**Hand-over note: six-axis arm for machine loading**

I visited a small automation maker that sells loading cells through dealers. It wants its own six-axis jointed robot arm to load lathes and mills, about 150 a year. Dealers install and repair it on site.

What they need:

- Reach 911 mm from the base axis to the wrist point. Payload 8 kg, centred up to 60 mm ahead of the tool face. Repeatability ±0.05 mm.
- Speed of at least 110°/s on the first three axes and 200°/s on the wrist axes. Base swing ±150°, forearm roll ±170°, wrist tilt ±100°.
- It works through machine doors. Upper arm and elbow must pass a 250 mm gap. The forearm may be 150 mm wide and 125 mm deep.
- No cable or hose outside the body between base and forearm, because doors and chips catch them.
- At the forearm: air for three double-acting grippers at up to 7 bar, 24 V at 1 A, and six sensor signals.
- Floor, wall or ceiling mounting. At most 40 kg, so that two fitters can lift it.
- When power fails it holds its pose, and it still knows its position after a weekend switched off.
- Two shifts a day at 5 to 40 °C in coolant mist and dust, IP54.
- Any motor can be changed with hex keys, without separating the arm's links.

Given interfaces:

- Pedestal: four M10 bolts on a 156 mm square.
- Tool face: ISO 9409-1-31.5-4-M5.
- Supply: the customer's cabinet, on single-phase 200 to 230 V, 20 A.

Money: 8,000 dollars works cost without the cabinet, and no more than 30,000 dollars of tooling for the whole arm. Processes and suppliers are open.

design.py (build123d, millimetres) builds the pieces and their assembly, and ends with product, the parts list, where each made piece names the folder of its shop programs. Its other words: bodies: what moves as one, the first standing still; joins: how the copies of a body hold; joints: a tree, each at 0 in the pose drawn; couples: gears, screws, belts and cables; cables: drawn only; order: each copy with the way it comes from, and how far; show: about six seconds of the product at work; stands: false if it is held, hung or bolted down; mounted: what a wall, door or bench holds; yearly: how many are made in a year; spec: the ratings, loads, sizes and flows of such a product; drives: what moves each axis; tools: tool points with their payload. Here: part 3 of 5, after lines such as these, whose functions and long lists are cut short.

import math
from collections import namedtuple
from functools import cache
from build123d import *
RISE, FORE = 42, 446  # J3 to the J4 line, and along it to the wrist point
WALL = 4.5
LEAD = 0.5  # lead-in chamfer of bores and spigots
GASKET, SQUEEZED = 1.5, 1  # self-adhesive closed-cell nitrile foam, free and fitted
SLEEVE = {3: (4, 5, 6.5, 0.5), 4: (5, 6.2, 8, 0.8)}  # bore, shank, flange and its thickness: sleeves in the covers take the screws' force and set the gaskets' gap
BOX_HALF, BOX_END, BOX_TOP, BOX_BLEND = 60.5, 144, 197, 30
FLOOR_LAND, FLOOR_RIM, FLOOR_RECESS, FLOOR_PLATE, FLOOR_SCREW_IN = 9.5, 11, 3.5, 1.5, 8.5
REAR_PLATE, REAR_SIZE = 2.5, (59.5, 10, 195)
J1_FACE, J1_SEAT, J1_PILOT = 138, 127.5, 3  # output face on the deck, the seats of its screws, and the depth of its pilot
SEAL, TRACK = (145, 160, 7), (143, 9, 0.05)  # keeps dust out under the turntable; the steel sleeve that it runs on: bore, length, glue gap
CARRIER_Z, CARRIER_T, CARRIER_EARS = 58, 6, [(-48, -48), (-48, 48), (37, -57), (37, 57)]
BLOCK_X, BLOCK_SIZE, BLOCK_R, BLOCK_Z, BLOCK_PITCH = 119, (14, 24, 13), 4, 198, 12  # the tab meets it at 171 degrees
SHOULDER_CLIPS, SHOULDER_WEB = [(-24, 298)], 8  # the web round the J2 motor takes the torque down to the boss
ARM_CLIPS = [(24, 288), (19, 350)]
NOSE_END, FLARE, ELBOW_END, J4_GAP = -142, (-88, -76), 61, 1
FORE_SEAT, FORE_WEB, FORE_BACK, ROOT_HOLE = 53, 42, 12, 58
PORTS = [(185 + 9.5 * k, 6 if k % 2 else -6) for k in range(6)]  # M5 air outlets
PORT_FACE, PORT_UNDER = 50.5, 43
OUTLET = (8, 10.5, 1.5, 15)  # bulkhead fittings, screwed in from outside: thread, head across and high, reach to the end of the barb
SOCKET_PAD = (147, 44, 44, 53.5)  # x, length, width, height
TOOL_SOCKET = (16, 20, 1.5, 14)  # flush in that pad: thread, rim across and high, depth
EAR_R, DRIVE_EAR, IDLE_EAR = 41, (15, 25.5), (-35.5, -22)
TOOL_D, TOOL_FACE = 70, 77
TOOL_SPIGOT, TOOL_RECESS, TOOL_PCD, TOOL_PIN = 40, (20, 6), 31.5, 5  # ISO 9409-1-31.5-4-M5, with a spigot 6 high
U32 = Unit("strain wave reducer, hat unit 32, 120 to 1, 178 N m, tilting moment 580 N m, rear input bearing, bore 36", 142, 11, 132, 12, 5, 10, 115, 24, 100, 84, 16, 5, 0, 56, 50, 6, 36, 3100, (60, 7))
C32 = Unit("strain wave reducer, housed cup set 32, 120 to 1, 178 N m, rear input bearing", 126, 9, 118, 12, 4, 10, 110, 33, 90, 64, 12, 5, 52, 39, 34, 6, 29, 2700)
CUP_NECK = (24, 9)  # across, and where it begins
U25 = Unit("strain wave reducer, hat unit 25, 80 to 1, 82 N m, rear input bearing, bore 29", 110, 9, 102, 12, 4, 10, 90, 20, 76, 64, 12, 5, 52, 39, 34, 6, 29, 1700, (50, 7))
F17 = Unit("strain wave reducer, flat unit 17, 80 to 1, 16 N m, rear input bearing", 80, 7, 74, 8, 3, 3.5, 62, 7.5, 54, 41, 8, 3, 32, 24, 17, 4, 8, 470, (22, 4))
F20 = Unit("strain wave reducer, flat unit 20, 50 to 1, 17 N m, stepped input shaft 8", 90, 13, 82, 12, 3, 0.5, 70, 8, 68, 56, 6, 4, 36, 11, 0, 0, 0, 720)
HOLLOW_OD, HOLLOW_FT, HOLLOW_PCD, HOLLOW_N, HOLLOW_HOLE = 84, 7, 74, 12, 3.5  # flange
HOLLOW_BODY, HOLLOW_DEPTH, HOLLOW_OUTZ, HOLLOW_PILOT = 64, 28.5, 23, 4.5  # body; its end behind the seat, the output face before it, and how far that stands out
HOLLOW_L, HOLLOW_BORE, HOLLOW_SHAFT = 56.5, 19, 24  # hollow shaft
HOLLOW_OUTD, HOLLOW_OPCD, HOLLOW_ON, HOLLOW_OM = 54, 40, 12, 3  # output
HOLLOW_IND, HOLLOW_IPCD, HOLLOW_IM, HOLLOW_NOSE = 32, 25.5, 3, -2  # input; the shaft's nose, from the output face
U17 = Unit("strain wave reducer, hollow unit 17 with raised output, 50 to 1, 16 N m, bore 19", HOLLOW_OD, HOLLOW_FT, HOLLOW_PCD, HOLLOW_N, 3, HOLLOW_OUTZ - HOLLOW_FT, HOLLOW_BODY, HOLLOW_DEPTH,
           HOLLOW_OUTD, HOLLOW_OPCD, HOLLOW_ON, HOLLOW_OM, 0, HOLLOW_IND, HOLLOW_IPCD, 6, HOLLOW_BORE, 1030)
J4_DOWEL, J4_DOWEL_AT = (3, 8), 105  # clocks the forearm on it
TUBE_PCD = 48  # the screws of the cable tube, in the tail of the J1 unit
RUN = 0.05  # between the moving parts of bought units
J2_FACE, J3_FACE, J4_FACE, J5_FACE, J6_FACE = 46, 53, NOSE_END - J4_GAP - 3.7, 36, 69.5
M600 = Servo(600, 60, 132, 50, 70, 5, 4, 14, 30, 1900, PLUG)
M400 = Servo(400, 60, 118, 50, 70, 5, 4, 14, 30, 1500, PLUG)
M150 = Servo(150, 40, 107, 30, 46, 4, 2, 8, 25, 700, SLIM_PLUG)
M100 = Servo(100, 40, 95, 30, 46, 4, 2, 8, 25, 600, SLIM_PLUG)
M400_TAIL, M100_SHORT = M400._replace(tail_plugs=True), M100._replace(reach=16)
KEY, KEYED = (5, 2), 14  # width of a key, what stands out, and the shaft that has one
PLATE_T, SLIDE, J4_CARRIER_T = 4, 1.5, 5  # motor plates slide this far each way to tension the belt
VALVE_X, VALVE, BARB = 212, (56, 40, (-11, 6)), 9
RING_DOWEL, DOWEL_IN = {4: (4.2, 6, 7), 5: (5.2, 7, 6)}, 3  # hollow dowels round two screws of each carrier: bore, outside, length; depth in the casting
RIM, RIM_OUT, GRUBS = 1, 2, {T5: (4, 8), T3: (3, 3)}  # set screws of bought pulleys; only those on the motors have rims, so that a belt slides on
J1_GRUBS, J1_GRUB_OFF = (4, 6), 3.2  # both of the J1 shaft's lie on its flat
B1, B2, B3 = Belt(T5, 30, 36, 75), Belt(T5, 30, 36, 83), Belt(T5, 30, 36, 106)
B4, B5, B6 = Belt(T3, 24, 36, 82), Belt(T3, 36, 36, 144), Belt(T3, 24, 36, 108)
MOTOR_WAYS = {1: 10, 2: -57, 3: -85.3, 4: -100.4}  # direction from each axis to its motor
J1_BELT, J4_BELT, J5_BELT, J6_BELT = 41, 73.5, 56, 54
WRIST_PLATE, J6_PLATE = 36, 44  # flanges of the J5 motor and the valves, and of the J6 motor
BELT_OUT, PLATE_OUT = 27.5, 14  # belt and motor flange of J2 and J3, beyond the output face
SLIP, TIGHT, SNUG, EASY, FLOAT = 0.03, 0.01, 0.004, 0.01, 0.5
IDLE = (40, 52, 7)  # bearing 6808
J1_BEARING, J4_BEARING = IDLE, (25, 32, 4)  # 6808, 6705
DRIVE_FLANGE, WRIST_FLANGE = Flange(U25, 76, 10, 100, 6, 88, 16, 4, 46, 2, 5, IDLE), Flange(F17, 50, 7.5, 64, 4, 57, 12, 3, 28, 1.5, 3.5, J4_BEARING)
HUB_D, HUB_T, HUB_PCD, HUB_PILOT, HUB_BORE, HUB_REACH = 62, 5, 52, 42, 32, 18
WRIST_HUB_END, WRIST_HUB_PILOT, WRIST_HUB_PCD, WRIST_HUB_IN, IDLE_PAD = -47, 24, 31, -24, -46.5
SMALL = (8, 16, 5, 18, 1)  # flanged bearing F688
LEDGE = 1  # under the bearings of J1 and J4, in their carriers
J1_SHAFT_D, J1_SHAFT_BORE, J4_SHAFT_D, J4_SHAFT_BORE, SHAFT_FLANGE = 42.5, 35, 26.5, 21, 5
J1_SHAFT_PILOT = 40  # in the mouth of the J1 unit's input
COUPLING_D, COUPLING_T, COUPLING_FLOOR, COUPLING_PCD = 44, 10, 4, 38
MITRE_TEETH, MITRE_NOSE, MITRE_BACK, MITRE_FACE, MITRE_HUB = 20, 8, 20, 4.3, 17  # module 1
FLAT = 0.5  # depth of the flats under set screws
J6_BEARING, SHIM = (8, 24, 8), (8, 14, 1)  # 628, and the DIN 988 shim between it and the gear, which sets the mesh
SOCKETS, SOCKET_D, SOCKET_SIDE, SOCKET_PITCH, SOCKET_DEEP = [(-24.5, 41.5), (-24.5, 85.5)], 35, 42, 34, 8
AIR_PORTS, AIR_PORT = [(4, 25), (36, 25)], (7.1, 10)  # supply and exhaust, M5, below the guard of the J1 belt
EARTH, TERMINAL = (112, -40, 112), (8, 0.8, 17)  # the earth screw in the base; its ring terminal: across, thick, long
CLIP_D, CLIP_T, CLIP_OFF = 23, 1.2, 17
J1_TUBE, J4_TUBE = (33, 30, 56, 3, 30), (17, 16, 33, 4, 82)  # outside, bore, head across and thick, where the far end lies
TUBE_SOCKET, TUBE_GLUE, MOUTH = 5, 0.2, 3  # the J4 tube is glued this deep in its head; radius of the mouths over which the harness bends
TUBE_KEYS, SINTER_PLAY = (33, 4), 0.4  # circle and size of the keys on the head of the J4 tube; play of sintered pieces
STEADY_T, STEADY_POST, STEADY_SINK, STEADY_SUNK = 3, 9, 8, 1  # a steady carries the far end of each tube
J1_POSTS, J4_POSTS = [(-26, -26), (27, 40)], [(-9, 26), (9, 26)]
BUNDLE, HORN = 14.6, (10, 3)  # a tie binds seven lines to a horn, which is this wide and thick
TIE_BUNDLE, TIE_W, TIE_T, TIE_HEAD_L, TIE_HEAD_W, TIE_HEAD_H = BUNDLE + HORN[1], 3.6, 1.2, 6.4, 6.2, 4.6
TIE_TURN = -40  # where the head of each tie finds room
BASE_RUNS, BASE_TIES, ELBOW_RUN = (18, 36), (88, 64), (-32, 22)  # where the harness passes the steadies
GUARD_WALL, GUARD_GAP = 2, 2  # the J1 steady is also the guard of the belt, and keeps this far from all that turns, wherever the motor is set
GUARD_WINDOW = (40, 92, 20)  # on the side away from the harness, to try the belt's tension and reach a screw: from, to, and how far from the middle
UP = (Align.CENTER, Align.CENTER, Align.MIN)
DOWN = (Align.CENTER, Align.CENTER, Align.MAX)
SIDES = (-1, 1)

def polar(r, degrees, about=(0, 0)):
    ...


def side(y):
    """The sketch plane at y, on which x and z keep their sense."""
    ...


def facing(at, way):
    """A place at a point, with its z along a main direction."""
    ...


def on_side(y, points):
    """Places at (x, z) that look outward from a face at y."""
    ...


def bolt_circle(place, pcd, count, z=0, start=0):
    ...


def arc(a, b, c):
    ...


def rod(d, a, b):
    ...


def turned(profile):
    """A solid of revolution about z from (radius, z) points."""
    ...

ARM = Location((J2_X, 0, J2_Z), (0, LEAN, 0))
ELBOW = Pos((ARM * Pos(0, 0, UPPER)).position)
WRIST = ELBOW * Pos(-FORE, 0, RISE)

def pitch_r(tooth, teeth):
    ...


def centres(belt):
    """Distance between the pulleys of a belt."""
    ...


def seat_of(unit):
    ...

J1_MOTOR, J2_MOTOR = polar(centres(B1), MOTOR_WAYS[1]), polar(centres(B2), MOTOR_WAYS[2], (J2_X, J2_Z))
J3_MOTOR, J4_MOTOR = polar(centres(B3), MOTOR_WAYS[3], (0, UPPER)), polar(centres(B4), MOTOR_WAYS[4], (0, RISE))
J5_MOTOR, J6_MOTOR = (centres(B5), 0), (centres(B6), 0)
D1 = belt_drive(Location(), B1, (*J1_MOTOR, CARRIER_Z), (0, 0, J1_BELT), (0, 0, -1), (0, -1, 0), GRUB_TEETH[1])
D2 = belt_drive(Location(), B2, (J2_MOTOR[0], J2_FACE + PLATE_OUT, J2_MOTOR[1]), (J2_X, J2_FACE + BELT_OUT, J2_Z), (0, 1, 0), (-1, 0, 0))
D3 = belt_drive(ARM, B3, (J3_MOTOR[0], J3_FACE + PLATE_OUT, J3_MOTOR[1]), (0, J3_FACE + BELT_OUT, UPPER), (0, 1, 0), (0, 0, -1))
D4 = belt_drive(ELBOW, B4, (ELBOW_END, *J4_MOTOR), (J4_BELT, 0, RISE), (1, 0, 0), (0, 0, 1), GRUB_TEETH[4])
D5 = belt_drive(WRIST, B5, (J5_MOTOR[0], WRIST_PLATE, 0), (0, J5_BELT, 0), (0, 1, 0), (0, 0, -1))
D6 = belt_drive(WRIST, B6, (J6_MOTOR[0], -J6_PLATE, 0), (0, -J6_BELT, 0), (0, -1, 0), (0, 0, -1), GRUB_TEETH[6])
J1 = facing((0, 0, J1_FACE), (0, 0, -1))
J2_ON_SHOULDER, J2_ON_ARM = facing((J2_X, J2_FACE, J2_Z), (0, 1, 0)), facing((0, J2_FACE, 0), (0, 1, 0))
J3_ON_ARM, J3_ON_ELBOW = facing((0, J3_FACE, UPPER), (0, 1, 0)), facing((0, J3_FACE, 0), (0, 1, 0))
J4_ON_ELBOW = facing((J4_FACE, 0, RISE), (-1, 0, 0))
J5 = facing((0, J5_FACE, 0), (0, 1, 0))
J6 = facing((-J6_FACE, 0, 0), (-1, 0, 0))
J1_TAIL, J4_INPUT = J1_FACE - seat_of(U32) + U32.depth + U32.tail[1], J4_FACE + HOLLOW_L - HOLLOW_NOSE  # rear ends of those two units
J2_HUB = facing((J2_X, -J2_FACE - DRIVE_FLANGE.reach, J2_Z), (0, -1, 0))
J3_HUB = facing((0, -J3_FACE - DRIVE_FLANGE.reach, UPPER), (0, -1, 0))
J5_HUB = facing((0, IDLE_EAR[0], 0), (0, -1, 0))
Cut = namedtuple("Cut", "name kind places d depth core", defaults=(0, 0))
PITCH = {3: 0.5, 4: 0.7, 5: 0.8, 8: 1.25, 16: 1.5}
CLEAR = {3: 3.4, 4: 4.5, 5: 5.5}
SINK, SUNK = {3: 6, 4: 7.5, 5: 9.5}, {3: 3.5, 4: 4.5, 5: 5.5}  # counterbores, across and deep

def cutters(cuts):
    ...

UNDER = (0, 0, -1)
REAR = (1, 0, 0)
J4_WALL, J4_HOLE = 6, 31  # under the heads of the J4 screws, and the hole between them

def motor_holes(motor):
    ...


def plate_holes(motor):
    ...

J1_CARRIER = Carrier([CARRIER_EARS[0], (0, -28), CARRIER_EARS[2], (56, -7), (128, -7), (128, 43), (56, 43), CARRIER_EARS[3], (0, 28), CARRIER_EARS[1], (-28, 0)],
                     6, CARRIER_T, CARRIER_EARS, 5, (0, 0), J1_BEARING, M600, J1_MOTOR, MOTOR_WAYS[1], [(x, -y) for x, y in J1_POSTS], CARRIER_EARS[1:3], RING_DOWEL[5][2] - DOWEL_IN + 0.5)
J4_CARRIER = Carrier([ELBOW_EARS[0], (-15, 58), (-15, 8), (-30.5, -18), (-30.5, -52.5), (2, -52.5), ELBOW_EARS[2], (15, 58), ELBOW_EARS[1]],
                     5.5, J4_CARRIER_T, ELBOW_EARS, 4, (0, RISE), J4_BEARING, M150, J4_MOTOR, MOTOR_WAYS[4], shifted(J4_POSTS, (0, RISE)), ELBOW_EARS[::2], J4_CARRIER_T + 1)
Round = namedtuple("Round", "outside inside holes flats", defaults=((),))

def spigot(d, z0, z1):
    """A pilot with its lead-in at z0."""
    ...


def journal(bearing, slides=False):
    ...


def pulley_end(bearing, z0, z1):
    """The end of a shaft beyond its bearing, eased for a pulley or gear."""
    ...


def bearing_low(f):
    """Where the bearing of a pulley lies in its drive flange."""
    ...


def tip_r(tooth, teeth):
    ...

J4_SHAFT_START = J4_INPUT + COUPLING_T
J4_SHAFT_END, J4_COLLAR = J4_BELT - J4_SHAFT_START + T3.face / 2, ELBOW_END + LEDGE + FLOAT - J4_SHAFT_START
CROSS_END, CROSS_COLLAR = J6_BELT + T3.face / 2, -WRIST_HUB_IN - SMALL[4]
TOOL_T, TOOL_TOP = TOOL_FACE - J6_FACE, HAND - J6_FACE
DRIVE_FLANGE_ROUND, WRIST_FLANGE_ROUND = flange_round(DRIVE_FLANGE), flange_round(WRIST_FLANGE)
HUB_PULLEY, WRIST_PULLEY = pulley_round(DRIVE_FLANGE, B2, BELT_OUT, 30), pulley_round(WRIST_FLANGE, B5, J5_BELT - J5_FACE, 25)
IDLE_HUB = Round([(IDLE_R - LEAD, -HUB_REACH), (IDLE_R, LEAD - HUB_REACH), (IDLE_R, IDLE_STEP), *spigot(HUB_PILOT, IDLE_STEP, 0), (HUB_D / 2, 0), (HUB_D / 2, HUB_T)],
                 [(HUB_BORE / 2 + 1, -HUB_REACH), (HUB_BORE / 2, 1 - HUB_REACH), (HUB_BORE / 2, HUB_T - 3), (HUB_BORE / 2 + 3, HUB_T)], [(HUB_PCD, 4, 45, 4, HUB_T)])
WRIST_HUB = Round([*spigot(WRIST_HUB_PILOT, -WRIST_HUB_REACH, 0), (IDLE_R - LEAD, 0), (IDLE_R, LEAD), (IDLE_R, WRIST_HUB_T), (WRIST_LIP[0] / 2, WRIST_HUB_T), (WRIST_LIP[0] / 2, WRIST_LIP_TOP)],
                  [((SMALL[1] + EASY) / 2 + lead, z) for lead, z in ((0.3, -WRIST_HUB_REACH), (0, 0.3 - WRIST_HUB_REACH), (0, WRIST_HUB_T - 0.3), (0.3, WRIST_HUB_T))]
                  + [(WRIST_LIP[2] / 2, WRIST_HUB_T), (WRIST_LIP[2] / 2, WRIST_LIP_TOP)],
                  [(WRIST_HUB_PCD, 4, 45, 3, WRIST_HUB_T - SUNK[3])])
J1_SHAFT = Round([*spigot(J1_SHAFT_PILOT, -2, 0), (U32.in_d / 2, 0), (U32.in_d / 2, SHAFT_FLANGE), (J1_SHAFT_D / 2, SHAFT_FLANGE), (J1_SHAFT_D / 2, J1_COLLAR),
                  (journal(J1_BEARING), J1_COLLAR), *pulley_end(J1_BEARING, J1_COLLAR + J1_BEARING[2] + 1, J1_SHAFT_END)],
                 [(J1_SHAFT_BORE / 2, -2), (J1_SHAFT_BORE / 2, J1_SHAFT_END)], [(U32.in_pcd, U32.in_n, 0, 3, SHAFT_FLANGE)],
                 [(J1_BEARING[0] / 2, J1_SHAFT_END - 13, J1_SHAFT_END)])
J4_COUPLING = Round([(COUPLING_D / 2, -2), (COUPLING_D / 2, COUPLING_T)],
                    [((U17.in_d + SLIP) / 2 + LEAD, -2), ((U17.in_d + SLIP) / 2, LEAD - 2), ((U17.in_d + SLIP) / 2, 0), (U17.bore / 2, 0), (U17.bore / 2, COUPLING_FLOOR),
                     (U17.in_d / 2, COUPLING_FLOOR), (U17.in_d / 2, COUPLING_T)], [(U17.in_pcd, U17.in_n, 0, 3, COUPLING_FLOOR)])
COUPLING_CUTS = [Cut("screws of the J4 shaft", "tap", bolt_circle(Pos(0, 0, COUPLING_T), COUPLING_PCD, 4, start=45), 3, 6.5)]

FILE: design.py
J4_SHAFT = Round([*spigot(U17.in_d, -2, 0), (COUPLING_D / 2, 0), (COUPLING_D / 2, SHAFT_FLANGE), (J4_SHAFT_D / 2, SHAFT_FLANGE), (J4_SHAFT_D / 2, J4_COLLAR),
                  (journal(J4_BEARING), J4_COLLAR), *pulley_end(J4_BEARING, J4_COLLAR + J4_BEARING[2] + 1, J4_SHAFT_END)],
                 [(J4_SHAFT_BORE / 2, -2), (J4_SHAFT_BORE / 2, J4_SHAFT_END)], [(COUPLING_PCD, 4, 45, 3, SHAFT_FLANGE)], [(J4_BEARING[0] / 2, J4_SHAFT_END - 7, J4_SHAFT_END)])
CROSS_SHAFT = Round([*spigot(SMALL[0], MITRE_NOSE, MITRE_BACK), (SMALL[0] / 2 + 1, MITRE_BACK), (SMALL[0] / 2 + 1, CROSS_COLLAR),
                     (journal(SMALL), CROSS_COLLAR), *pulley_end(SMALL, SMALL[4] - WRIST_HUB_END, CROSS_END)],
                    [(0, MITRE_NOSE), (0, CROSS_END)], [], [(SMALL[0] / 2, MITRE_NOSE, MITRE_BACK - 1), (SMALL[0] / 2, CROSS_END - 7, CROSS_END)])
J1_TUBE_END = J1_TUBE[4] - J1_TAIL
J1_CABLE_TUBE = Round([(J1_TUBE[0] / 2 - LEAD, J1_TUBE_END), (J1_TUBE[0] / 2, J1_TUBE_END + LEAD), (J1_TUBE[0] / 2, -2), *spigot(U32.bore, -2, 0), (J1_TUBE[2] / 2, 0), (J1_TUBE[2] / 2, J1_TUBE[3])],
                      [(J1_TUBE[1] / 2, J1_TUBE_END), (J1_TUBE[1] / 2, 0), (J1_TUBE[1] / 2 + LEAD, J1_TUBE[3] / 2), (J1_TUBE[1] / 2 + LEAD + J1_TUBE[3] / 2, J1_TUBE[3])], [(TUBE_PCD, 4, 45, 3, J1_TUBE[3])])
TOOL_FLANGE = Round([*spigot(F20.pilot, -2, 0), (TOOL_D / 2, 0), (TOOL_D / 2, TOOL_T - LEAD), (TOOL_D / 2 - LEAD, TOOL_T), ((TOOL_SPIGOT - SLIP) / 2, TOOL_T),
                     ((TOOL_SPIGOT - SLIP) / 2, TOOL_TOP - LEAD), ((TOOL_SPIGOT - SLIP) / 2 - LEAD, TOOL_TOP)],
                    [(0, -2), (0, TOOL_TOP - TOOL_RECESS[1]), (TOOL_RECESS[0] / 2, TOOL_TOP - TOOL_RECESS[1]), (TOOL_RECESS[0] / 2, TOOL_TOP - LEAD), (TOOL_RECESS[0] / 2 + LEAD, TOOL_TOP)],
                    [(F20.out_pcd, F20.out_n, 0, F20.out_m, TOOL_T - SUNK[4])])
TOOL_CUTS = [Cut("tool threads", "tap", bolt_circle(Pos(0, 0, TOOL_TOP), TOOL_PCD, 4, start=45), 5, 8),
             Cut("dowel hole", "ream", bolt_circle(Pos(0, 0, TOOL_TOP), TOOL_PCD, 1, start=90), TOOL_PIN, 6)]


def face_at(piece, r):
    """Height of the uppermost face of a turned piece at a radius."""
    loop = piece.outside + piece.inside[::-1]
    return max(z0 for (r0, z0), (r1, z1) in zip(loop, loop[1:] + loop[:1]) if z0 == z1 and min(r0, r1) < r < max(r0, r1))


def tooth_gaps(tooth, teeth, middle):
    """The round-bottomed grooves of a pulley."""
    with BuildPart() as gap:
        with BuildSketch(Plane.XY.offset(middle - tooth.face / 2)):
            with Locations((tip_r(tooth, teeth) - tooth.depth, 0)):
                SlotOverall(3 * tooth.depth + 2, tooth.groove, align=(Align.MIN, Align.CENTER))
        extrude(amount=tooth.face)
    return [Rot(0, 0, 360 * k / teeth) * gap.part for k in range(teeth)]


def round_piece(piece, *more):
    with BuildPart() as part:
        with BuildSketch(Plane.XZ):
            add(Face(Wire.make_polygon(piece.outside + piece.inside[::-1])))
        revolve(axis=Axis.Z)
        for pcd, count, start, m, seat in piece.holes:
            top = face_at(piece, pcd / 2)
            with Locations(*bolt_circle(Location(), pcd, count, top, start)):
                Cylinder(CLEAR[m] / 2, top + 3, align=DOWN, mode=Mode.SUBTRACT)
                if seat < top:
                    Cylinder(SINK[m] / 2, top - seat, align=DOWN, mode=Mode.SUBTRACT)
        for r, z0, z1 in piece.flats:
            with Locations((r - FLAT, 0, z0)):
                Box(2, 2 * r, z1 - z0, align=(Align.MIN, Align.CENTER, Align.MIN), mode=Mode.SUBTRACT)
        if more:
            add(more, mode=Mode.SUBTRACT)
    return part.part


def make_drive_flange():
    return round_piece(DRIVE_FLANGE_ROUND)


def make_wrist_flange():
    return round_piece(WRIST_FLANGE_ROUND)


def make_hub_pulley():
    return round_piece(HUB_PULLEY, *tooth_gaps(B2.tooth, B2.large, BELT_OUT))


def make_wrist_pulley():
    return round_piece(WRIST_PULLEY, *tooth_gaps(B5.tooth, B5.large, J5_BELT - J5_FACE))


def make_idle_hub():
    return round_piece(IDLE_HUB)


def make_wrist_hub():
    return round_piece(WRIST_HUB)


def make_j1_shaft():
    return round_piece(J1_SHAFT)


def make_j4_coupling():
    return round_piece(J4_COUPLING, *cutters(COUPLING_CUTS))


def make_j4_shaft():
    return round_piece(J4_SHAFT)


def make_cross_shaft():
    return round_piece(CROSS_SHAFT)


def make_j1_cable_tube():
    # Keeps the harness off the fast hollow shaft
    return round_piece(J1_CABLE_TUBE)


def make_tool_flange():
    return round_piece(TOOL_FLANGE, *cutters(TOOL_CUTS))


# ---------------------------------------------------------------- guides of the harness
# Places of the ties: the bundle runs along z, and the horn lies toward x
J1_TIES = [Rot(0, 0, a) * Plane((r, 0, BUNDLE / 2), x_dir=UNDER, z_dir=REAR).location for a, r in zip(BASE_RUNS, BASE_TIES)]
J4_TIE, TUBE_TIE = Plane((*ELBOW_RUN, -9), x_dir=-Vector(ELBOW_RUN), z_dir=UNDER).location, Pos(0, 0, 12) * Rot(0, 0, 90)


def horn(long):
    """A finger beside the bundle, with a lip that keeps the tie on."""
    wide, thick = HORN
    with BuildPart() as finger:
        with BuildSketch(Plane.XY.offset(-long)):
            with Locations((thick / 2, 0)):
                Circle((BUNDLE + thick) / 2)
            with Locations((BUNDLE / 2 + thick, 0)):
                Rectangle(2 * thick, wide, mode=Mode.INTERSECT)
        extrude(amount=long + TIE_W / 2 + 1)
        with Locations((BUNDLE / 2, 0, (TIE_W + SINTER_PLAY) / 2)):
            Box(thick + 0.5, wide, 2, align=(Align.MIN, Align.CENTER, Align.MIN))
    return finger.part


def bell_mouth(tube, z):
    """A rounded mouth that covers the cut end of a tube."""
    r = tube[1] / 2 - 0.1
    with BuildPart() as mouth:
        with BuildSketch(Plane.XZ) as section:
            with Locations((r, z)):
                Rectangle(tube[1] / 2 + MOUTH + 1 - r, MOUTH, align=(Align.MIN, Align.MIN))
            fillet(section.vertices().group_by(Axis.X)[0].sort_by(Axis.Y)[-1], MOUTH - 0.5)
        revolve(axis=Axis.Z)
    return mouth.part


J4_TUBE_END = J4_FACE - J4_TUBE[4]


def make_j4_cable_tube():
    # Drawn stainless tube, which keeps the harness off the fast hollow shaft
    with BuildPart() as tube:
        with BuildSketch(Plane.XY.offset(J4_TUBE_END)):
            Circle(J4_TUBE[0] / 2)
            Circle(J4_TUBE[1] / 2, mode=Mode.SUBTRACT)
        extrude(amount=TUBE_SOCKET - J4_TUBE_END)
    return tube.part


def make_j4_tube_head():
    # Shut in between the reducer and the forearm, and keyed to the forearm
    with BuildPart() as head:
        Cylinder(J4_TUBE[2] / 2, J4_TUBE[3], align=UP)
        Cylinder(J4_TUBE[1] / 2 + MOUTH + 1, TUBE_SOCKET, align=UP)
        with PolarLocations(TUBE_KEYS[0] / 2, 2, start_angle=-15):
            Cylinder((TUBE_KEYS[1] - SINTER_PLAY) / 2, J4_TUBE[3], align=UP)
        Hole((J4_TUBE[0] + TUBE_GLUE) / 2)
        add([bell_mouth(J4_TUBE, TUBE_SOCKET), TUBE_TIE * horn(TUBE_TIE.position.Z - TUBE_SOCKET - 0.5)])
    return head.part


def belt_guard(high):
    """A tray round the J1 belt, with wells for the motor's pulley and shaft. The motor lies along x; the rim ends just under the carrier, and bears on it if the lines push."""
    c, r_belt, r_rim = centres(B1), pitch_r(B1.tooth, B1.large) + B1.tooth.back, tip_r(B1.tooth, B1.small) + RIM_OUT
    wells = [(r_rim, J1_TUBE[4] - J1_BELT + B1.tooth.face / 2 + RIM), (math.hypot(M400.shaft / 2 + KEY[1], KEY[0] / 2), J1_TUBE[4] - CARRIER_Z + M400.reach)]
    (head, head_high, _), (start, end, aside) = HEADS[BUTTON][M400.m], GUARD_WINDOW
    with BuildPart() as tray:
        for wall, mode in ((GUARD_WALL, Mode.ADD), (0, Mode.SUBTRACT)):
            more = GUARD_GAP + wall
            with BuildSketch(Plane.XY.offset(wall - GUARD_WALL)):
                with BuildLine():
                    near = ThreePointArc((0, r_belt + more), (-r_belt - more, 0), (0, -r_belt - more))
                    far = ThreePointArc((c + SLIDE, r_rim + more), (c + SLIDE + r_rim + more, 0), (c + SLIDE, -r_rim - more))
                    for t in (0, 1):
                        Polyline(near @ t, far @ t - (2 * SLIDE, 0), far @ t)
                make_face()
            extrude(amount=high - FLOAT, dir=(0, 0, -1), mode=mode)
            for r, z in wells:
                with BuildSketch(Plane.XY.offset(wall - GUARD_WALL)):
                    with Locations((c, 0)):
                        SlotCenterToCenter(2 * SLIDE, 2 * (r + more))
                extrude(amount=z + GUARD_GAP + GUARD_WALL, mode=mode)
        with BuildSketch(Plane.XY.offset(-high)):  # notches for the heads of the motor's rear screws
            with Locations((c, 0)), PolarLocations(M400.pcd / 2, 2, start_angle=MOTOR_WAYS[1] - 45, angular_range=180):
                Rectangle(2 * head, head + 2 * (SLIDE + FLOAT))
        extrude(amount=head_high + FLOAT, mode=Mode.SUBTRACT)
        with BuildSketch():  # way for the key to the one screw that lies over the floor
            with Locations(polar(M400.pcd / 2, MOTOR_WAYS[1] + 135, (c, 0))):
                SlotCenterToCenter(2 * SLIDE, CLEAR[M400.m])
        extrude(amount=GUARD_WALL, both=True, mode=Mode.SUBTRACT)
        with Locations((start, -aside, 0)):
            Box(end - start, r_belt, high, align=(Align.MIN, Align.MAX, Align.MAX), mode=Mode.SUBTRACT)
    return tray.part


def steady(tube, posts, high, roots, guides):
    """A bridge over the pulley, in which the tube turns with its joint. The harness bends over its mouth, which stands still with the tie."""
    with BuildPart() as bridge:
        with BuildSketch():
            Circle(tube[0] / 2 + 5)
            for end in map(Vector, posts + roots):
                SlotCenterPoint(end / 2, end, STEADY_POST + 2)
        extrude(amount=-STEADY_T)
        Cylinder(tube[1] / 2 + MOUTH + 1, FLOAT, align=UP)
        add(guides)
        with Locations(*posts):
            Cylinder(STEADY_POST / 2, high, align=DOWN)
            CounterBoreHole(CLEAR[4] / 2, STEADY_SINK / 2, STEADY_SUNK)
        Hole((tube[0] + SINTER_PLAY) / 2)
        add(bell_mouth(tube, FLOAT))
    return bridge.part


def make_j1_steady():
    roots = [polar(r - 14, a) for a, r in zip(BASE_RUNS, BASE_TIES)]
    high = CARRIER_Z - CARRIER_T - J1_TUBE[4]
    return steady(J1_TUBE, J1_POSTS, high, roots, [Rot(0, 0, -MOTOR_WAYS[1]) * belt_guard(high), *[place * horn(14) for place in J1_TIES]])


def make_j4_steady():
    root = (J4_TIE * Pos((BUNDLE + STEADY_POST) / 2 + 1.3, 0, 0)).position
    return steady(J4_TUBE, J4_POSTS, J4_TUBE[4] - ELBOW_END - J4_CARRIER_T, [(root.X, root.Y)], [J4_TIE * horn(-J4_TIE.position.Z)])


# ---------------------------------------------------------------- bought parts
def thread(place, m, depth, male=False):
    return {"male": male, "d": m, "pitch": PITCH[m], "from": list(place.position), "to": list((place * Pos(0, 0, -depth)).position)}


def threads(cuts):
    return [thread(place, c.d, c.depth) for c in cuts if c.kind == "tap" for place in c.places]


def tapped(part, cuts):
    with BuildPart() as piece:
        add(part)
        if cuts:
            add([place * rod(c.d, (0, 0, 0), (0, 0, -c.depth)) for c in cuts for place in c.places], mode=Mode.SUBTRACT)
    return piece.part


def taps(places, m, depth):
    return [Cut("threads", "tap", places, m, depth)]


HEADS = {"ISO4762": {3: (5.5, 3, 2.5), 4: (7, 4, 3), 5: (8.5, 5, 4)}, "ISO7380": {3: (5.7, 1.65, 2), 4: (7.6, 2.2, 2.5), 5: (9.5, 2.75, 3)},
         "ISO4026": {3: (3, 0, 1.5), 4: (4, 0, 2)}}  # across, high, key
CAP, BUTTON, GRUB = HEADS


@cache
def make_screw(standard, m, length):
    d, high, key = HEADS[standard][m]
    head = {CAP: [(d / 2, 0), (d / 2, 0.9 * high), (0.45 * d, high)], BUTTON: [(d / 2, 0), (d / 2, 0.15 * high), (0.45 * d, 0.4 * high), (0.35 * d, 0.75 * high), (0.21 * d, high)], GRUB: []}
    with BuildPart() as screw:
        add(turned([(0, -length), (0.38 * m, -length), (m / 2, 0.12 * m - length), (m / 2, 0), *head[standard], (0, high)]))
        with BuildSketch(Plane.XY.offset(high)):
            RegularPolygon(key / 2, 6, major_radius=False)
        extrude(amount=-0.55 * (high or m), mode=Mode.SUBTRACT)
    return screw.part


def unit_back(u):
    return seat_of(u) - u.depth


def unit_core(u, gap=0):
    """Outline of a unit's output, with the ring of its crossed roller bearing."""
    r, cup, seat = u.out_d / 2 + gap, min(u.out_d / 2, u.body / 2 - 4) + gap, seat_of(u)
    return [(r, 0), (r, gap - u.lift - 2), (r + 2.5, gap - u.lift - 2), (r + 2.5, seat + 2 - gap), (cup, seat + 2 - gap), (cup, unit_back(u) + 3 - gap)]


def wave_generator(u, gap=0):
    (cup, back) = unit_core(u)[-1]
    return [(cup - 6 + gap, back), (cup - 6 + gap, back + 5 + gap)]


def unit_taps(u):
    """Threads of housing, output and input."""
    if u is U17:
        end = facing((0, 0, HOLLOW_OUTZ + HOLLOW_NOSE - HOLLOW_L), UNDER)
        return [], taps(bolt_circle(Pos(0, 0, HOLLOW_OUTZ), u.out_pcd, u.out_n), u.out_m, 4.5), taps(bolt_circle(end, u.in_pcd, u.in_n), HOLLOW_IM, 4.5)
    housing = taps(bolt_circle(facing((0, 0, unit_back(u) - u.tail[1]), UNDER), TUBE_PCD, 4, start=45), 3, 7) if u is U32 else []
    output = taps(bolt_circle(Location(), u.out_pcd, u.out_n), u.out_m, {3: 9, 4: 9, 5: 11}[u.out_m])
    return housing, output, taps(bolt_circle(Location(), u.in_pcd, u.in_n), 3, 7.5) if u.in_n else []


@cache
def make_unit_housing(u):
    seat, back = seat_of(u), unit_back(u)
    hole = u.in_d / 2 + RUN if u is F20 else 0 if u in (C32, F17) else u.bore / 2
    tail = [(hole, back - u.tail[1]), (u.tail[0] / 2, back - u.tail[1]), (u.tail[0] / 2, back)] if u.tail else [(hole, back)]
    with BuildPart() as housing:
        add(turned([*tail, *spigot(u.body, back, seat), (u.od / 2, seat), (u.od / 2, -u.lift - LEAD), (u.od / 2 - LEAD, -u.lift),
                    (u.out_d / 2 + RUN, -u.lift), *unit_core(u, RUN)[1:], (hole, back + 3 - RUN)]))
        with Locations(*bolt_circle(Location(), u.pcd, u.n, -u.lift)):
            Cylinder(CLEAR[u.m] / 2, u.ft, align=DOWN, mode=Mode.SUBTRACT)
            if u is F20:
                Cylinder(SINK[u.m] / 2, SUNK[u.m], align=DOWN, mode=Mode.SUBTRACT)
    return tapped(housing.part, unit_taps(u)[0])

@cache
def make_unit_output(u):
    hole, wave = 0 if u is F20 else u.in_d / 2 + RUN, wave_generator(u, RUN)
    mouth = [(hole, -2.5), (u.pilot / 2, -2.5), (u.pilot / 2, -LEAD), (u.pilot / 2 + LEAD, 0)] if u.pilot else [(hole, 0)]
    return tapped(turned([*unit_core(u), *wave, (hole, wave[1][1]), *mouth]), unit_taps(u)[1])


@cache
def make_unit_input(u):
    (r, low), (_, high) = wave_generator(u)
    with BuildPart() as shaft:
        if u is F20:  # driven from behind, by a shaft with a flat
            end, step, shaft_r = MITRE_NOSE - J6_FACE, MITRE_BACK + SHIM[2] + J6_BEARING[2] - J6_FACE, journal(J6_BEARING)
            add(turned([(0, end), *pulley_end(J6_BEARING, step - J6_BEARING[2], end)[::-1], (shaft_r, step), (u.in_d / 2, step), (u.in_d / 2, low), (r, low), (r, high), (0, high)]))
            with Locations((J6_BEARING[0] / 2 - FLAT, 0, end)):
                Box(2, J6_BEARING[0], MITRE_BACK - MITRE_NOSE - 1, align=(Align.MIN, Align.CENTER, Align.MIN), mode=Mode.SUBTRACT)
        else:
            mouth = (J1_SHAFT_PILOT if u is U32 else u.bore) / 2
            neck = [(CUP_NECK[0] / 2, high), (CUP_NECK[0] / 2, -CUP_NECK[1]), (u.in_d / 2, -CUP_NECK[1])] if u is C32 else [(u.in_d / 2, high)]
            hole = 0 if u is C32 else u.bore / 2
            add(turned([(hole, low), (r, low), (r, high), *neck, (u.in_d / 2, 0), (mouth + 0.3, 0), (mouth, -0.3), (mouth, -2.5), *[(hole, -2.5)] * (hole != mouth)]))
    return tapped(shaft.part, unit_taps(u)[2])


def make_hollow_housing():
    with BuildPart() as case:
        with Locations((0, 0, -HOLLOW_DEPTH)):
            Cylinder(HOLLOW_BODY / 2, HOLLOW_DEPTH + HOLLOW_OUTZ - HOLLOW_PILOT, align=UP)
        chamfer(case.edges().filter_by(GeomType.CIRCLE), 0.8)
        Cylinder(HOLLOW_OD / 2, HOLLOW_FT, align=UP)
        with Locations((0, 0, HOLLOW_FT)):
            with PolarLocations(HOLLOW_PCD / 2, HOLLOW_N):
                Hole(HOLLOW_HOLE / 2, HOLLOW_FT)
        with BuildSketch(Plane.XY.offset(0.2 * HOLLOW_DEPTH - HOLLOW_DEPTH)):  # joint of the input cover
            Circle(HOLLOW_BODY / 2 + 1)
            Circle(HOLLOW_BODY / 2 - 0.4, mode=Mode.SUBTRACT)
        extrude(amount=0.5, mode=Mode.SUBTRACT)
        with Locations((0, 0, -HOLLOW_DEPTH)):
            with PolarLocations(0.43 * HOLLOW_BODY, 6, start_angle=30):  # sunk screws of the cover
                Cylinder(0.035 * HOLLOW_BODY, 4, mode=Mode.SUBTRACT)
        with Locations((0, 0, 2)):  # the output turns in here, on its rollers
            Cylinder(HOLLOW_OUTD / 2 + 0.45, HOLLOW_OUTZ, align=UP, mode=Mode.SUBTRACT)
        Hole(HOLLOW_SHAFT / 2 + 0.45)
    return case.part


def make_hollow_output():
    with BuildPart() as disc:
        with Locations((0, 0, 2.3)):
            Cylinder(HOLLOW_OUTD / 2, HOLLOW_OUTZ - 2.3, align=UP)
        chamfer(disc.edges().filter_by(GeomType.CIRCLE), 0.5)
        with Locations((0, 0, HOLLOW_OUTZ)):
            with PolarLocations(HOLLOW_OPCD / 2, HOLLOW_ON):
                Hole(HOLLOW_OM / 2, 1.5 * HOLLOW_OM)
            with PolarLocations(HOLLOW_OPCD / 2, 1, start_angle=-J4_DOWEL_AT):
                Hole(J4_DOWEL[0] / 2, J4_DOWEL[1] / 2)
        Hole(HOLLOW_SHAFT / 2 + 0.45)
    return disc.part


def make_hollow_input_shaft():
    low = HOLLOW_OUTZ + HOLLOW_NOSE - HOLLOW_L
    with BuildPart() as shaft:
        with Locations((0, 0, low)):
            Cylinder(HOLLOW_SHAFT / 2, HOLLOW_L, align=UP)
            Cylinder(HOLLOW_IND / 2, -HOLLOW_DEPTH - 0.4 - low, align=UP)
        with Locations((0, 0, low)):
            with PolarLocations(HOLLOW_IPCD / 2, 6):
                Cylinder(HOLLOW_IM / 2, 9, mode=Mode.SUBTRACT)
        Hole(HOLLOW_BORE / 2)
        chamfer(shaft.faces().sort_by(Axis.Z)[-1].edges(), 0.5)
    return shaft.part


def motor_joints(motor):
    """Where the brake and the encoder begin."""
    return 50 - motor.length, 22 - motor.length


def motor_taps(motor):
    return taps([Pos(x, y) for x, y in motor_holes(motor)], motor.m, 8)


def motor_plugs(motor):
    """Middles of the plugs for power and brake, and for the encoder."""
    high, wide, long = motor.plug
    x, tail = (motor.side + high) / 2, long / 2 + 1 - motor.length
    return [(x, s * (wide / 2 + 1), tail) for s in SIDES] if motor.tail_plugs else [(x, 0, motor_joints(motor)[0] + long / 2 + 1), (x, 0, tail)]


def motor_section(motor, z0, z1, corner):
    with BuildPart() as case:
        with BuildSketch(Plane.XY.offset(z0)) as square:
            Rectangle(motor.side, motor.side)
            chamfer(square.vertices(), corner * motor.side)
        extrude(amount=z1 - z0)
        for plug in motor_plugs(motor):
            if z0 < plug[2] < z1:
                with Locations(plug):
                    Box(*motor.plug)
    return case.part


def rotor_outline(motor, gap=0):
    """Shaft, magnet drum and brake disc."""
    r, drum, (brake, encoder) = motor.shaft / 2 + gap, motor.side / 4 + gap, motor_joints(motor)
    return [(0, encoder - 12 - gap), (r, encoder - 12 - gap), (r, encoder + 8 - gap), (1.5 * drum, encoder + 8 - gap), (1.5 * drum, encoder + 12 + gap), (r, encoder + 12 + gap),
            (r, brake + 5 - gap), (drum, brake + 5 - gap), (drum, gap - 12), (r, gap - 12), (r, motor.reach - LEAD), (r - LEAD, motor.reach), (0, motor.reach)]


@cache
def make_stator(motor):
    with BuildPart() as case:
        add([motor_section(motor, -10, 0, 0.05), motor_section(motor, motor_joints(motor)[0], -10, 0.16)])
        Cylinder((motor.pilot - SLIP) / 2, 2.5, align=UP)
        add(turned(rotor_outline(motor, RUN)), mode=Mode.SUBTRACT)
    return tapped(case.part, motor_taps(motor))


@cache
def make_brake(motor):
    with BuildPart() as case:
        add(motor_section(motor, *motor_joints(motor)[::-1], 0.1))
        add(turned(rotor_outline(motor, RUN)), mode=Mode.SUBTRACT)
    return case.part


@cache
def make_encoder(motor):
    with BuildPart() as case:
        add(motor_section(motor, -motor.length, motor_joints(motor)[1], 0.2))
        add(turned(rotor_outline(motor, RUN)), mode=Mode.SUBTRACT)
    return case.part


@cache
def make_rotor(motor):
    with BuildPart() as rotor:
        add(turned(rotor_outline(motor)))
        if motor.shaft == KEYED:
            with Locations((0, 0, 5)):
                Box(motor.shaft / 2 + KEY[1], KEY[0], motor.reach - 7, align=(Align.MIN, Align.CENTER, Align.MIN))
        else:
            with Locations((motor.shaft / 2 - FLAT, 0, 5)):
                Box(2, motor.shaft, motor.reach, align=(Align.MIN, Align.CENTER, Align.MIN), mode=Mode.SUBTRACT)
    return rotor.part


def radial(r, z, degrees):
    return Rot(0, 0, degrees) * facing((r, 0, z), (1, 0, 0))


def grub_spots(bore):
    """Height and angle of two set screws: one bears on the key or flat, the other on the shaft, or both on the flat."""
    return [(s * J1_GRUB_OFF, 0) for s in SIDES] if bore == J1_BEARING[0] else [(0, 0), (0, 90)]


def set_screws(place, bore, length, z=0):
    return [place * radial(bore / 2 + length + (0 if angle else KEY[1] if bore == KEYED else -FLAT), z + off, angle) for off, angle in grub_spots(bore)]


def pulley_taps(tooth, teeth, bore):
    r = tip_r(tooth, teeth)
    return taps([radial(r, *spot) for spot in grub_spots(bore)], GRUBS[tooth][0], r - bore / 2 + 0.6)


@cache
def make_pulley(tooth, teeth, bore, rim=0, boss=0):
    r = tip_r(tooth, teeth)
    with BuildPart() as pulley:
        Cylinder(r, tooth.face)
        add(tooth_gaps(tooth, teeth, 0), mode=Mode.SUBTRACT)
        if rim:
            with Locations(*[(0, 0, s * (tooth.face + rim) / 2) for s in SIDES]):
                Cylinder(r + RIM_OUT, rim)
        if boss:
            Cylinder(bore / 2 + 1, tooth.face / 2 + boss, align=DOWN)
        Hole(bore / 2)
        if bore == KEYED:
            Box(bore / 2 + KEY[1] + 0.3, KEY[0], 30, align=(Align.MIN, Align.CENTER, Align.CENTER), mode=Mode.SUBTRACT)
    return tapped(pulley.part, pulley_taps(tooth, teeth, bore))


def make_belt(belt):
    t, c, r1, r2 = belt.tooth, centres(belt), pitch_r(belt.tooth, belt.small), pitch_r(belt.tooth, belt.large)
    a = math.degrees(math.asin((r1 - r2) / c))

    def loop(h):
        return [Edge.make_line(polar(r1 + h, 90 - a), polar(r2 + h, 90 - a, (c, 0))), arc(polar(r2 + h, 90 - a, (c, 0)), (c + r2 + h, 0), polar(r2 + h, a - 90, (c, 0))),
                Edge.make_line(polar(r2 + h, a - 90, (c, 0)), polar(r1 + h, a - 90)), arc(polar(r1 + h, a - 90), (-r1 - h, 0), polar(r1 + h, 90 - a))]

    def point(s, h):
        for edge, beside in zip(pitch_line, inner[h]):
            if s <= edge.length:
                return beside @ (s / edge.length)
            s -= edge.length

    land, tip = 0.03 - t.inside, 0.45 - t.inside - t.depth
    pitch_line, inner = loop(0), {h: loop(h) for h in (land, tip)}
    flanks = ((-0.45, land), (-0.22, tip), (0.22, tip), (0.45, land))
    teeth = Wire.make_polygon([point((k + 0.5) * t.pitch + u * t.groove, h) for k in range(belt.teeth) for u, h in flanks])
    with BuildPart() as band:
        extrude(Face(Wire(loop(t.back)), [teeth]), t.width / 2, both=True)
    return band.part


MITRE_SCREW = MITRE_BACK - 4
MITRE_TAPS = taps([radial(MITRE_HUB / 2, MITRE_SCREW, a) for a in (0, 90)], 3, (MITRE_HUB - SMALL[0]) / 2 + 0.6)


@cache
def make_mitre_gear():
    """With the apex of its pitch cone at the origin."""
    cone, k = MITRE_TEETH / math.sqrt(2), math.sqrt(0.5)
    inner, base = 1 - MITRE_FACE / cone, cone * math.cos(math.radians(20))

    def on_back(h, across=0, scale=1):
        return Vector((cone + h) * k, across, (cone - h) * k) * scale

    def involute(r):
        angle = math.acos(min(base / r, 1))
        return math.tan(angle) - angle

    flank = [(r, (math.pi / 4 + 0.04) / cone + involute(r) - involute(cone)) for r in (cone + h for h in (-1.25, -0.6, -0.2, 0.2, 0.6, 1.3))]
    gap = [(r * math.cos(a) - cone, s * r * math.sin(a)) for s in SIDES for r, a in flank[::s]]
    blank = [on_back(-1.6, 0, inner), on_back(1, 0, inner), on_back(1), on_back(-1.6)]
    with BuildPart() as gear:
        add(turned([(SMALL[0] / 2, blank[0].Z), *[(p.X, p.Z) for p in blank], (MITRE_HUB / 2, blank[3].Z), (MITRE_HUB / 2, MITRE_BACK),
                    (SMALL[0] / 2 + 0.3, MITRE_BACK), (SMALL[0] / 2, MITRE_BACK - 0.3)]))
        with PolarLocations(0, MITRE_TEETH):
            add(Solid.make_loft([Wire.make_polygon([on_back(h, across, scale) for h, across in gap]) for scale in (inner - 0.1, 1.1)], ruled=True), mode=Mode.SUBTRACT)
    return tapped(gear.part, MITRE_TAPS)


def race(size, gap):
    r, wide = (0.6 * size[0] + 0.4 * size[1]) / 2 + gap, size[2]
    return [(r, 0), (r, 0.3 * wide), (r + 0.12 * wide, 0.5 * wide), (r, 0.7 * wide), (r, wide)]


@cache
def make_inner_ring(size):
    return tapped(turned([(size[0] / 2 + 0.3, size[2]), (size[0] / 2, size[2] - 0.3), (size[0] / 2, 0.3), (size[0] / 2 + 0.3, 0), *race(size, 0)]), [])


@cache
def make_outer_ring(size):
    r, wide = size[1] / 2, size[2]
    flange = [(size[3] / 2, wide), (size[3] / 2, wide - size[4]), (r, wide - size[4])] if size[3:] else [(r, wide)]
    return tapped(turned([*race(size, RUN), *flange, (r, 0.3), (r - 0.3, 0)]), [])


def make_lip_seal():
    r, out, wide = SEAL[0] / 2, SEAL[1] / 2, SEAL[2]
    return tapped(turned([(out - 0.5, 0), (out, 0.7), (out, wide - 0.7), (out - 0.5, wide), (out - 2, wide), (out - 2, 2), (r + 2.2, 2), (r + 2.4, wide - 0.5),
                          (r + 1.5, wide - 0.5), (r, wide - 2), (r + 1.4, 2), (r + 1.5, 0)]), [])


def make_seal_sleeve():
    r, out, long = TRACK[0] / 2, SEAL[0] / 2, TRACK[1]
    return tapped(turned([(r, 0), (out - 0.7, 0), (out, 2), (out, long), (r, long)]), [])


def make_ring(size, tight=0):
    """A shim or a hollow dowel: bore, outside, length."""
    with BuildPart() as ring:
        Cylinder((size[1] + tight) / 2, size[2], align=UP)
        chamfer(ring.edges().filter_by(GeomType.CIRCLE), min(0.3, size[2] / 10))
        Hole(size[0] / 2)
    return ring.part


def make_dowel():
    with BuildPart() as dowel:
        Cylinder(J4_DOWEL[0] / 2, J4_DOWEL[1], align=UP)
        chamfer(dowel.edges().filter_by(GeomType.CIRCLE), 0.3)
    return dowel.part


@cache
def make_sleeve(m, long):
    """z = 0 lies under the screw's head."""
    bore, shank, flange = (d / 2 for d in SLEEVE[m][:3])
    thick = SLEEVE[m][3]
    return tapped(turned([(bore, -long), (shank, -long), (shank, -thick), (flange, -thick), (flange, 0), (bore, 0)]), [])


def make_root_plug():
    r, through = ROOT_HOLE / 2, WALL + 0.5
    return tapped(turned([(0, 1.5), (r + 1.5, 1.5), (r + 2, 0), (r, 0), (r, -through), (r + 0.7, -through), (r - 0.5, -through - 2), (r - 2.5, -through - 2), (r - 2.5, -1), (0, -1)]), [])


SOCKET_TAPS = taps([Pos(a * SOCKET_PITCH / 2, b * SOCKET_PITCH / 2) for a in SIDES for b in SIDES], 3, 4.5)


def make_socket():
    with BuildPart() as socket:
        with BuildSketch():
            RectangleRounded(SOCKET_SIDE, SOCKET_SIDE, 3)
        extrude(amount=-5.5)
        Cylinder(SOCKET_D / 2, REAR_PLATE, align=UP)
        Cylinder(SOCKET_D / 2 + 1, SOCKET_DEEP, align=DOWN)
        with BuildSketch(Plane.XY.offset(REAR_PLATE)):  # the plug's shell enters here, and is keyed
            Circle(SOCKET_D / 2 - 1.2)
            Circle(SOCKET_D / 2 - 2.7, mode=Mode.SUBTRACT)
            with Locations((0, SOCKET_D / 2 - 2)):
                Rectangle(2, 3, mode=Mode.SUBTRACT)
        extrude(amount=-8, mode=Mode.SUBTRACT)
    return tapped(socket.part, SOCKET_TAPS)


AIR_PORT_TAPS = taps([Pos(0, 0, AIR_PORT[1])], 5, AIR_PORT[1])


def make_standoff(size, cuts):
    # The hexagon that is pressed flush into the sheet is left off
    return tapped(rod(size[0], (0, 0, 0), (0, 0, size[1])), cuts)


def make_tie():
    r = TIE_BUNDLE / 2
    with BuildPart() as tie:
        with Locations((-r - TIE_T / 2, 0, -r - TIE_HEAD_H / 2)):
            Box(TIE_HEAD_L, TIE_HEAD_W, TIE_HEAD_H)
            fillet(tie.edges().filter_by(Axis.Z), TIE_HEAD_L / 5)
            fillet(tie.faces().sort_by(Axis.Z)[0].edges(), TIE_T / 3)
            Box(TIE_T * 2, TIE_W + 0.6, TIE_HEAD_H, mode=Mode.SUBTRACT)  # the slot for the tail
            Box(TIE_T, TIE_W, TIE_HEAD_H)  # the tail, cut flush
        with BuildSketch(Plane.XZ):  # the strap leaves the head sideways and comes back down into it
            Circle(r + TIE_T)
            with Locations((-(r + TIE_T) / 2, -(r + TIE_T) / 2)):
                Rectangle(r + TIE_T, r + TIE_T)
            Circle(r, mode=Mode.SUBTRACT)
            with Locations((-r / 2, -r / 2)):
                Rectangle(r, r, mode=Mode.SUBTRACT)
        extrude(amount=TIE_W / 2, both=True)
    return tie.part


def make_ring_terminal():
    across, thick, long = TERMINAL
    with BuildPart() as terminal:
        with BuildSketch():
            Circle(across / 2)
            Rectangle(3, long - 4, align=(Align.CENTER, Align.MAX))
            Circle(2.15, mode=Mode.SUBTRACT)
        extrude(amount=thick)
        add(rod(3.6, (0, 7 - long, 2), (0, -long, 2)))
    return terminal.part


def make_clip():
    with BuildPart() as clip:
        with BuildSketch(Plane.XZ):
            with Locations((-CLIP_OFF, CLIP_D / 2 + CLIP_T)):
                Circle(CLIP_D / 2 + CLIP_T)
            with Locations((5, 0)):
                Rectangle(CLIP_OFF + 5, 2 * CLIP_T, align=(Align.MAX, Align.MIN))
            with Locations((-CLIP_OFF, CLIP_D / 2 + CLIP_T)):
                Circle(CLIP_D / 2, mode=Mode.SUBTRACT)
        extrude(amount=5, both=True)
        Cylinder(CLEAR[4] / 2, 6, mode=Mode.SUBTRACT)
    return clip.part


VALVE_TAPS = taps([Pos(x, y) for x, y in plate_holes(M100)], 4, 7.5)


def make_valve_block():
    """Three double valves on a manifold; z = 0 lies on its plate."""
    long, deep, (low, top) = VALVE
    with BuildPart() as block:
        Box(42, 42, 8, align=DOWN)
        with Locations((0, (low + top) / 2, -8)):
            Box(long, top - low, deep - 8, align=DOWN)
        with Locations(*[(k * long / 3, low, -deep / 2 - 4) for k in (-1, 0, 1)]):
            Box(long / 3 - 2, 20, deep - 12)
    return tapped(block.part, VALVE_TAPS)


def make_barb():
    with BuildPart() as barb:
        with BuildSketch():
            RegularPolygon(3.5, 6, major_radius=False)
        extrude(amount=3)
        add(turned([(0, -4), (2, -4), (2.5, -3.5), (2.5, 0), (1.3, 0), (1.3, 6), (1.6, 6), (1.2, BARB), (0, BARB)]))
        Hole(0.9)
    return barb.part


OUTLET_TAPS = taps([Pos(0, 0, OUTLET[2])], 5, 5.5)


def make_air_outlet():
    """M5 port outside and a barb inside, in one piece, so that no air reaches the casting; z = 0 lies under its head."""
    m, head, high, reach = OUTLET
    with BuildPart() as outlet:
        add(turned([(0, -reach), (1.2, -reach), (1.6, 3 - reach), (1.3, 3 - reach), (1.3, 7 - reach), (m / 2 - 0.5, 7 - reach), (m / 2, 7.5 - reach), (m / 2, 0),
                    (head / 2, 0), (head / 2, high), (0, high)]))
        Hole(0.9)
        with Locations((0, 0, high)):
            with GridLocations(head, 0, 2, 1):  # for a pin wrench
                Box(2.4, 1.5, high, mode=Mode.SUBTRACT)
    return tapped(outlet.part, OUTLET_TAPS)


def make_tool_socket():
    m, rim, high, deep = TOOL_SOCKET
    with BuildPart() as socket:
        Cylinder(rim / 2, high, align=UP)
        Cylinder(m / 2, deep / 2, align=DOWN)
        Cylinder(m / 2 - 1.5, deep, align=DOWN)
        with BuildSketch(Plane.XY.offset(high)):  # the plug's shell enters here, and is keyed
            Circle(6)
            Circle(4.1, mode=Mode.SUBTRACT)
            with Locations((0, 3.8)):
                Rectangle(1.5, 1.5)
            with PolarLocations(2.6, 7, start_angle=116):
                Circle(0.4)
            Circle(0.4)
            with GridLocations(rim, 0, 2, 1):  # for a pin wrench
                Rectangle(3, 2)
        extrude(amount=-high, mode=Mode.SUBTRACT)
    return socket.part


# ---------------------------------------------------------------- where the pieces lie
def up(place, z):
    return place * Pos(0, 0, z)


def gasket_on(y):
    return side(y + math.copysign(SQUEEZED / 2, y) + GASKET / 2).location


HOUSING = {1: J1, 2: ARM * J2_ON_ARM, 3: ELBOW * J3_ON_ELBOW, 4: ELBOW * J4_ON_ELBOW, 5: WRIST * J5, 6: WRIST * J6}
OUTPUT = {**HOUSING, 2: J2_ON_SHOULDER, 3: ARM * J3_ON_ARM}
UNITS, MOTORS = dict(enumerate((U32, C32, U25, U17, F17, F20), 1)), dict(enumerate((M600, M600, M400_TAIL, M150, M100, M100_SHORT), 1))
BELTS, DRIVES = dict(enumerate((B1, B2, B3, B4, B5, B6), 1)), dict(enumerate((D1, D2, D3, D4, D5, D6), 1))
CROSS, COUPLING_AT, J4_SHAFT_AT = up(D6.large, -J6_BELT), up(D4.large, J4_INPUT - J4_BELT), up(D4.large, J4_SHAFT_START - J4_BELT)
MESH = (CROSS.inverse() * WRIST * Pos(-1, 0, 0)).position  # where the mitre gears meet, seen from the cross shaft
J6_GEAR = WRIST * Plane((0, 0, 0), x_dir=(0, -1, 0), z_dir=(-1, 0, 0)).location * Rot(0, 0, math.degrees(math.atan2(MESH.Y, MESH.X)) + 180 / MITRE_TEETH)
INPUT = {1: up(D1.large, J1_BELT - J1_FACE), 2: up(D2.large, -BELT_OUT), 3: up(D3.large, -BELT_OUT), 4: up(D4.large, J4_FACE - J4_BELT) * Rot(180, 0, 0),
         5: up(D5.large, J5_FACE - J5_BELT), 6: up(J6_GEAR, J6_FACE)}
IDLE_AT = {2: J2_HUB, 3: ARM * J3_HUB, 5: WRIST * J5_HUB}
IDLE_BEARING = {2: up(IDLE_AT[2], -HUB_REACH), 3: up(IDLE_AT[3], -HUB_REACH), 5: up(IDLE_AT[5], IDLE_EAR[0] - IDLE_PAD - IDLE[2])}
CARRIER_AT = {1: Pos(0, 0, CARRIER_Z - CARRIER_T), 4: ELBOW * Plane.YZ.offset(ELBOW_END).location}
SHAFT_BEARING = {1: up(CARRIER_AT[1], LEDGE + FLOAT), 4: CARRIER_AT[4] * Pos(0, RISE, LEDGE + FLOAT), 6: up(J6_GEAR, MITRE_BACK + SHIM[2]),
                 **{j: up(OUTPUT[j], bearing_low(f)) for j, f in ((2, DRIVE_FLANGE), (3, DRIVE_FLANGE), (5, WRIST_FLANGE))}}
DOWELS_AT = {1: [Pos(x, y, CARRIER_Z + DOWEL_IN - RING_DOWEL[5][2]) for x, y in J1_CARRIER.dowels], 4: [CARRIER_AT[4] * Pos(y, z, -DOWEL_IN) for y, z in J4_CARRIER.dowels]}
J4_DOWEL_ON = bolt_circle(OUTPUT[4], U17.out_pcd, 1, -J4_DOWEL[1] / 2, -J4_DOWEL_AT)[0]
CROSS_BEARINGS = [up(CROSS, CROSS_COLLAR + SMALL[2]) * Rot(180, 0, 0), up(CROSS, SMALL[4] - WRIST_HUB_END - SMALL[2])]
PLATE_AT = {2: on_side(J2_FACE + PLATE_OUT, [J2_MOTOR])[0], 3: ARM * on_side(J3_FACE + PLATE_OUT, [J3_MOTOR])[0],
            5: WRIST * on_side(WRIST_PLATE, [J5_MOTOR])[0], 6: WRIST * on_side(-J6_PLATE, [J6_MOTOR])[0]}
VALVE_AT = WRIST * on_side(-WRIST_PLATE, [(VALVE_X, 0)])[0]
STEADY_AT = {1: facing((0, 0, J1_TUBE[4]), UNDER), 4: ELBOW * facing((J4_TUBE[4], 0, RISE), REAR)}
HORNS = [STEADY_AT[1] * place for place in J1_TIES] + [STEADY_AT[4] * J4_TIE, OUTPUT[4] * TUBE_TIE]
TIES = [place * Pos(HORN[1] / 2, 0, 0) * Rot(0, 0, TIE_TURN) * Rot(90, 0, 0) for place in HORNS]
CLIPS = on_side(-J2_FACE - PLATE_OUT, SHOULDER_CLIPS) + [ARM * place for place in on_side(-J3_FACE - PLATE_OUT, ARM_CLIPS)]
REAR_AT, BLOCK_AT, FLOOR_AT = Plane.YZ.offset(BOX_END).location, Pos(BLOCK_X, 0, BLOCK_Z), Pos(0, 0, FLOOR_LAND - FLOOR_PLATE)
OUTLETS, TOOL_SOCKET_AT = [WRIST * Pos(x, y, PORT_FACE) for x, y in PORTS], WRIST * Pos(SOCKET_PAD[0], 0, SOCKET_PAD[3] - TOOL_SOCKET[2])


def on(place, points, z=0):
    return [place * Pos(x, y, z) for x, y in points]


def from_below(places):
    return [place * Rot(180, 0, 0) for place in places]


BARBS = from_below(on(REAR_AT, AIR_PORTS, REAR_PLATE - AIR_PORT[1]))


def unit_screws(j):
    u = UNITS[j]
    return bolt_circle(HOUSING[j], u.pcd, u.n, -u.lift - (SUNK[u.m] if u is F20 else 0))


def ring_screws(place, piece, ring=0):
    pcd, count, start, _, seat = piece.holes[ring]
    return bolt_circle(place, pcd, count, seat, start)


def motor_screws(j, thick=PLATE_T):
    return on(DRIVES[j].motor, motor_holes(MOTORS[j]), thick)


def plate_screws(place, ears):
    return on(place, [(x, -z) for x, z in ears], PLATE_T)


def cover_screws(link, y, points):
    return [link * place for place in on_side(y, points)]


LINKS = ["base", "shoulder", "upper arm", "elbow", "forearm", "wrist", "flange"]

MOTOR_LINK = dict(enumerate(LINKS[:5] + ["forearm"], 1))
# What they hold: body, standard, thread, length and places. Those of the reducers and their flanges are class 12.9.
# The J5 unit and its output are tightened to 2 N m and its flange to 1.6 N m, on bare, degreased faces
# All are set with threadlocker, which also seals the threads that go through a wall; it isn't listed as a join
SCREWS = {
    "J1 unit": ("shoulder", CAP, 5, 20, unit_screws(1)),
    "J2 unit": ("upper arm", CAP, 4, 16, unit_screws(2)),
    "J3 unit": ("elbow", CAP, 4, 16, unit_screws(3)),
    "J4 unit": ("elbow", CAP, 3, 12, unit_screws(4)),
    "J5 unit": ("wrist", CAP, 3, 16, unit_screws(5)),
    "J6 unit": ("wrist", CAP, 3, 16, unit_screws(6)),
    "J1 output": ("base", CAP, 5, 20, bolt_circle(J1, U32.out_pcd, U32.out_n, J1_FACE - J1_SEAT)),
    "J2 output": ("shoulder", CAP, 5, 20, ring_screws(OUTPUT[2], DRIVE_FLANGE_ROUND)),
    "J3 output": ("upper arm", CAP, 5, 20, ring_screws(OUTPUT[3], DRIVE_FLANGE_ROUND)),
    "J4 output": ("forearm", CAP, 3, 10, bolt_circle(OUTPUT[4], U17.out_pcd, U17.out_n, J4_WALL)),
    "J5 output": ("forearm", CAP, 3, 16, ring_screws(OUTPUT[5], WRIST_FLANGE_ROUND)),
    "J6 output": ("flange", CAP, 4, 10, ring_screws(OUTPUT[6], TOOL_FLANGE)),
    "J2 flange": ("shoulder", CAP, 4, 12, ring_screws(OUTPUT[2], DRIVE_FLANGE_ROUND, 1)),
    "J3 flange": ("upper arm", CAP, 4, 12, ring_screws(OUTPUT[3], DRIVE_FLANGE_ROUND, 1)),
    "J5 flange": ("forearm", CAP, 3, 10, ring_screws(OUTPUT[5], WRIST_FLANGE_ROUND, 1)),
    "J2 hub": ("shoulder", CAP, 4, 12, ring_screws(IDLE_AT[2], IDLE_HUB)),
    "J3 hub": ("upper arm", CAP, 4, 12, ring_screws(IDLE_AT[3], IDLE_HUB)),
    "J5 hub": ("wrist", CAP, 3, 16, ring_screws(IDLE_AT[5], WRIST_HUB)),
    "J1 input": ("J1 input", CAP, 3, 10, ring_screws(INPUT[1], J1_SHAFT)),
    "J2 input": ("J2 input", CAP, 3, 30, ring_screws(INPUT[2], HUB_PULLEY)),
    "J3 input": ("J3 input", CAP, 3, 30, ring_screws(INPUT[3], HUB_PULLEY)),
    "J4 input": ("J4 input", CAP, 3, 8, ring_screws(COUPLING_AT, J4_COUPLING)),
    "J4 shaft": ("J4 input", CAP, 3, 10, ring_screws(J4_SHAFT_AT, J4_SHAFT)),
    "J5 input": ("J5 input", CAP, 3, 25, ring_screws(INPUT[5], WRIST_PULLEY)),
    "J1 tube": ("shoulder", CAP, 3, 8, bolt_circle(Pos(0, 0, J1_TAIL), TUBE_PCD, 4, J1_TUBE[3], 45)),
    "J1 steady": ("base", BUTTON, 4, 25, on(STEADY_AT[1], J1_POSTS, -STEADY_SUNK)),
    "J4 steady": ("elbow", BUTTON, 4, 20, on(STEADY_AT[4], J4_POSTS, -STEADY_SUNK)),
    "J1 motor": ("base", BUTTON, 5, 12, motor_screws(1, CARRIER_T)),
    "J2 motor": ("shoulder", BUTTON, 5, 10, motor_screws(2)),
    "J3 motor": ("upper arm", BUTTON, 5, 10, motor_screws(3)),
    "J4 motor": ("elbow", BUTTON, 4, 10, motor_screws(4, J4_CARRIER_T)),
    "J5 motor": ("forearm", BUTTON, 4, 10, motor_screws(5)),
    "J6 motor": ("forearm", BUTTON, 4, 10, motor_screws(6)),
    "J1 plate": ("base", CAP, 5, 20, from_below(on(CARRIER_AT[1], CARRIER_EARS))),
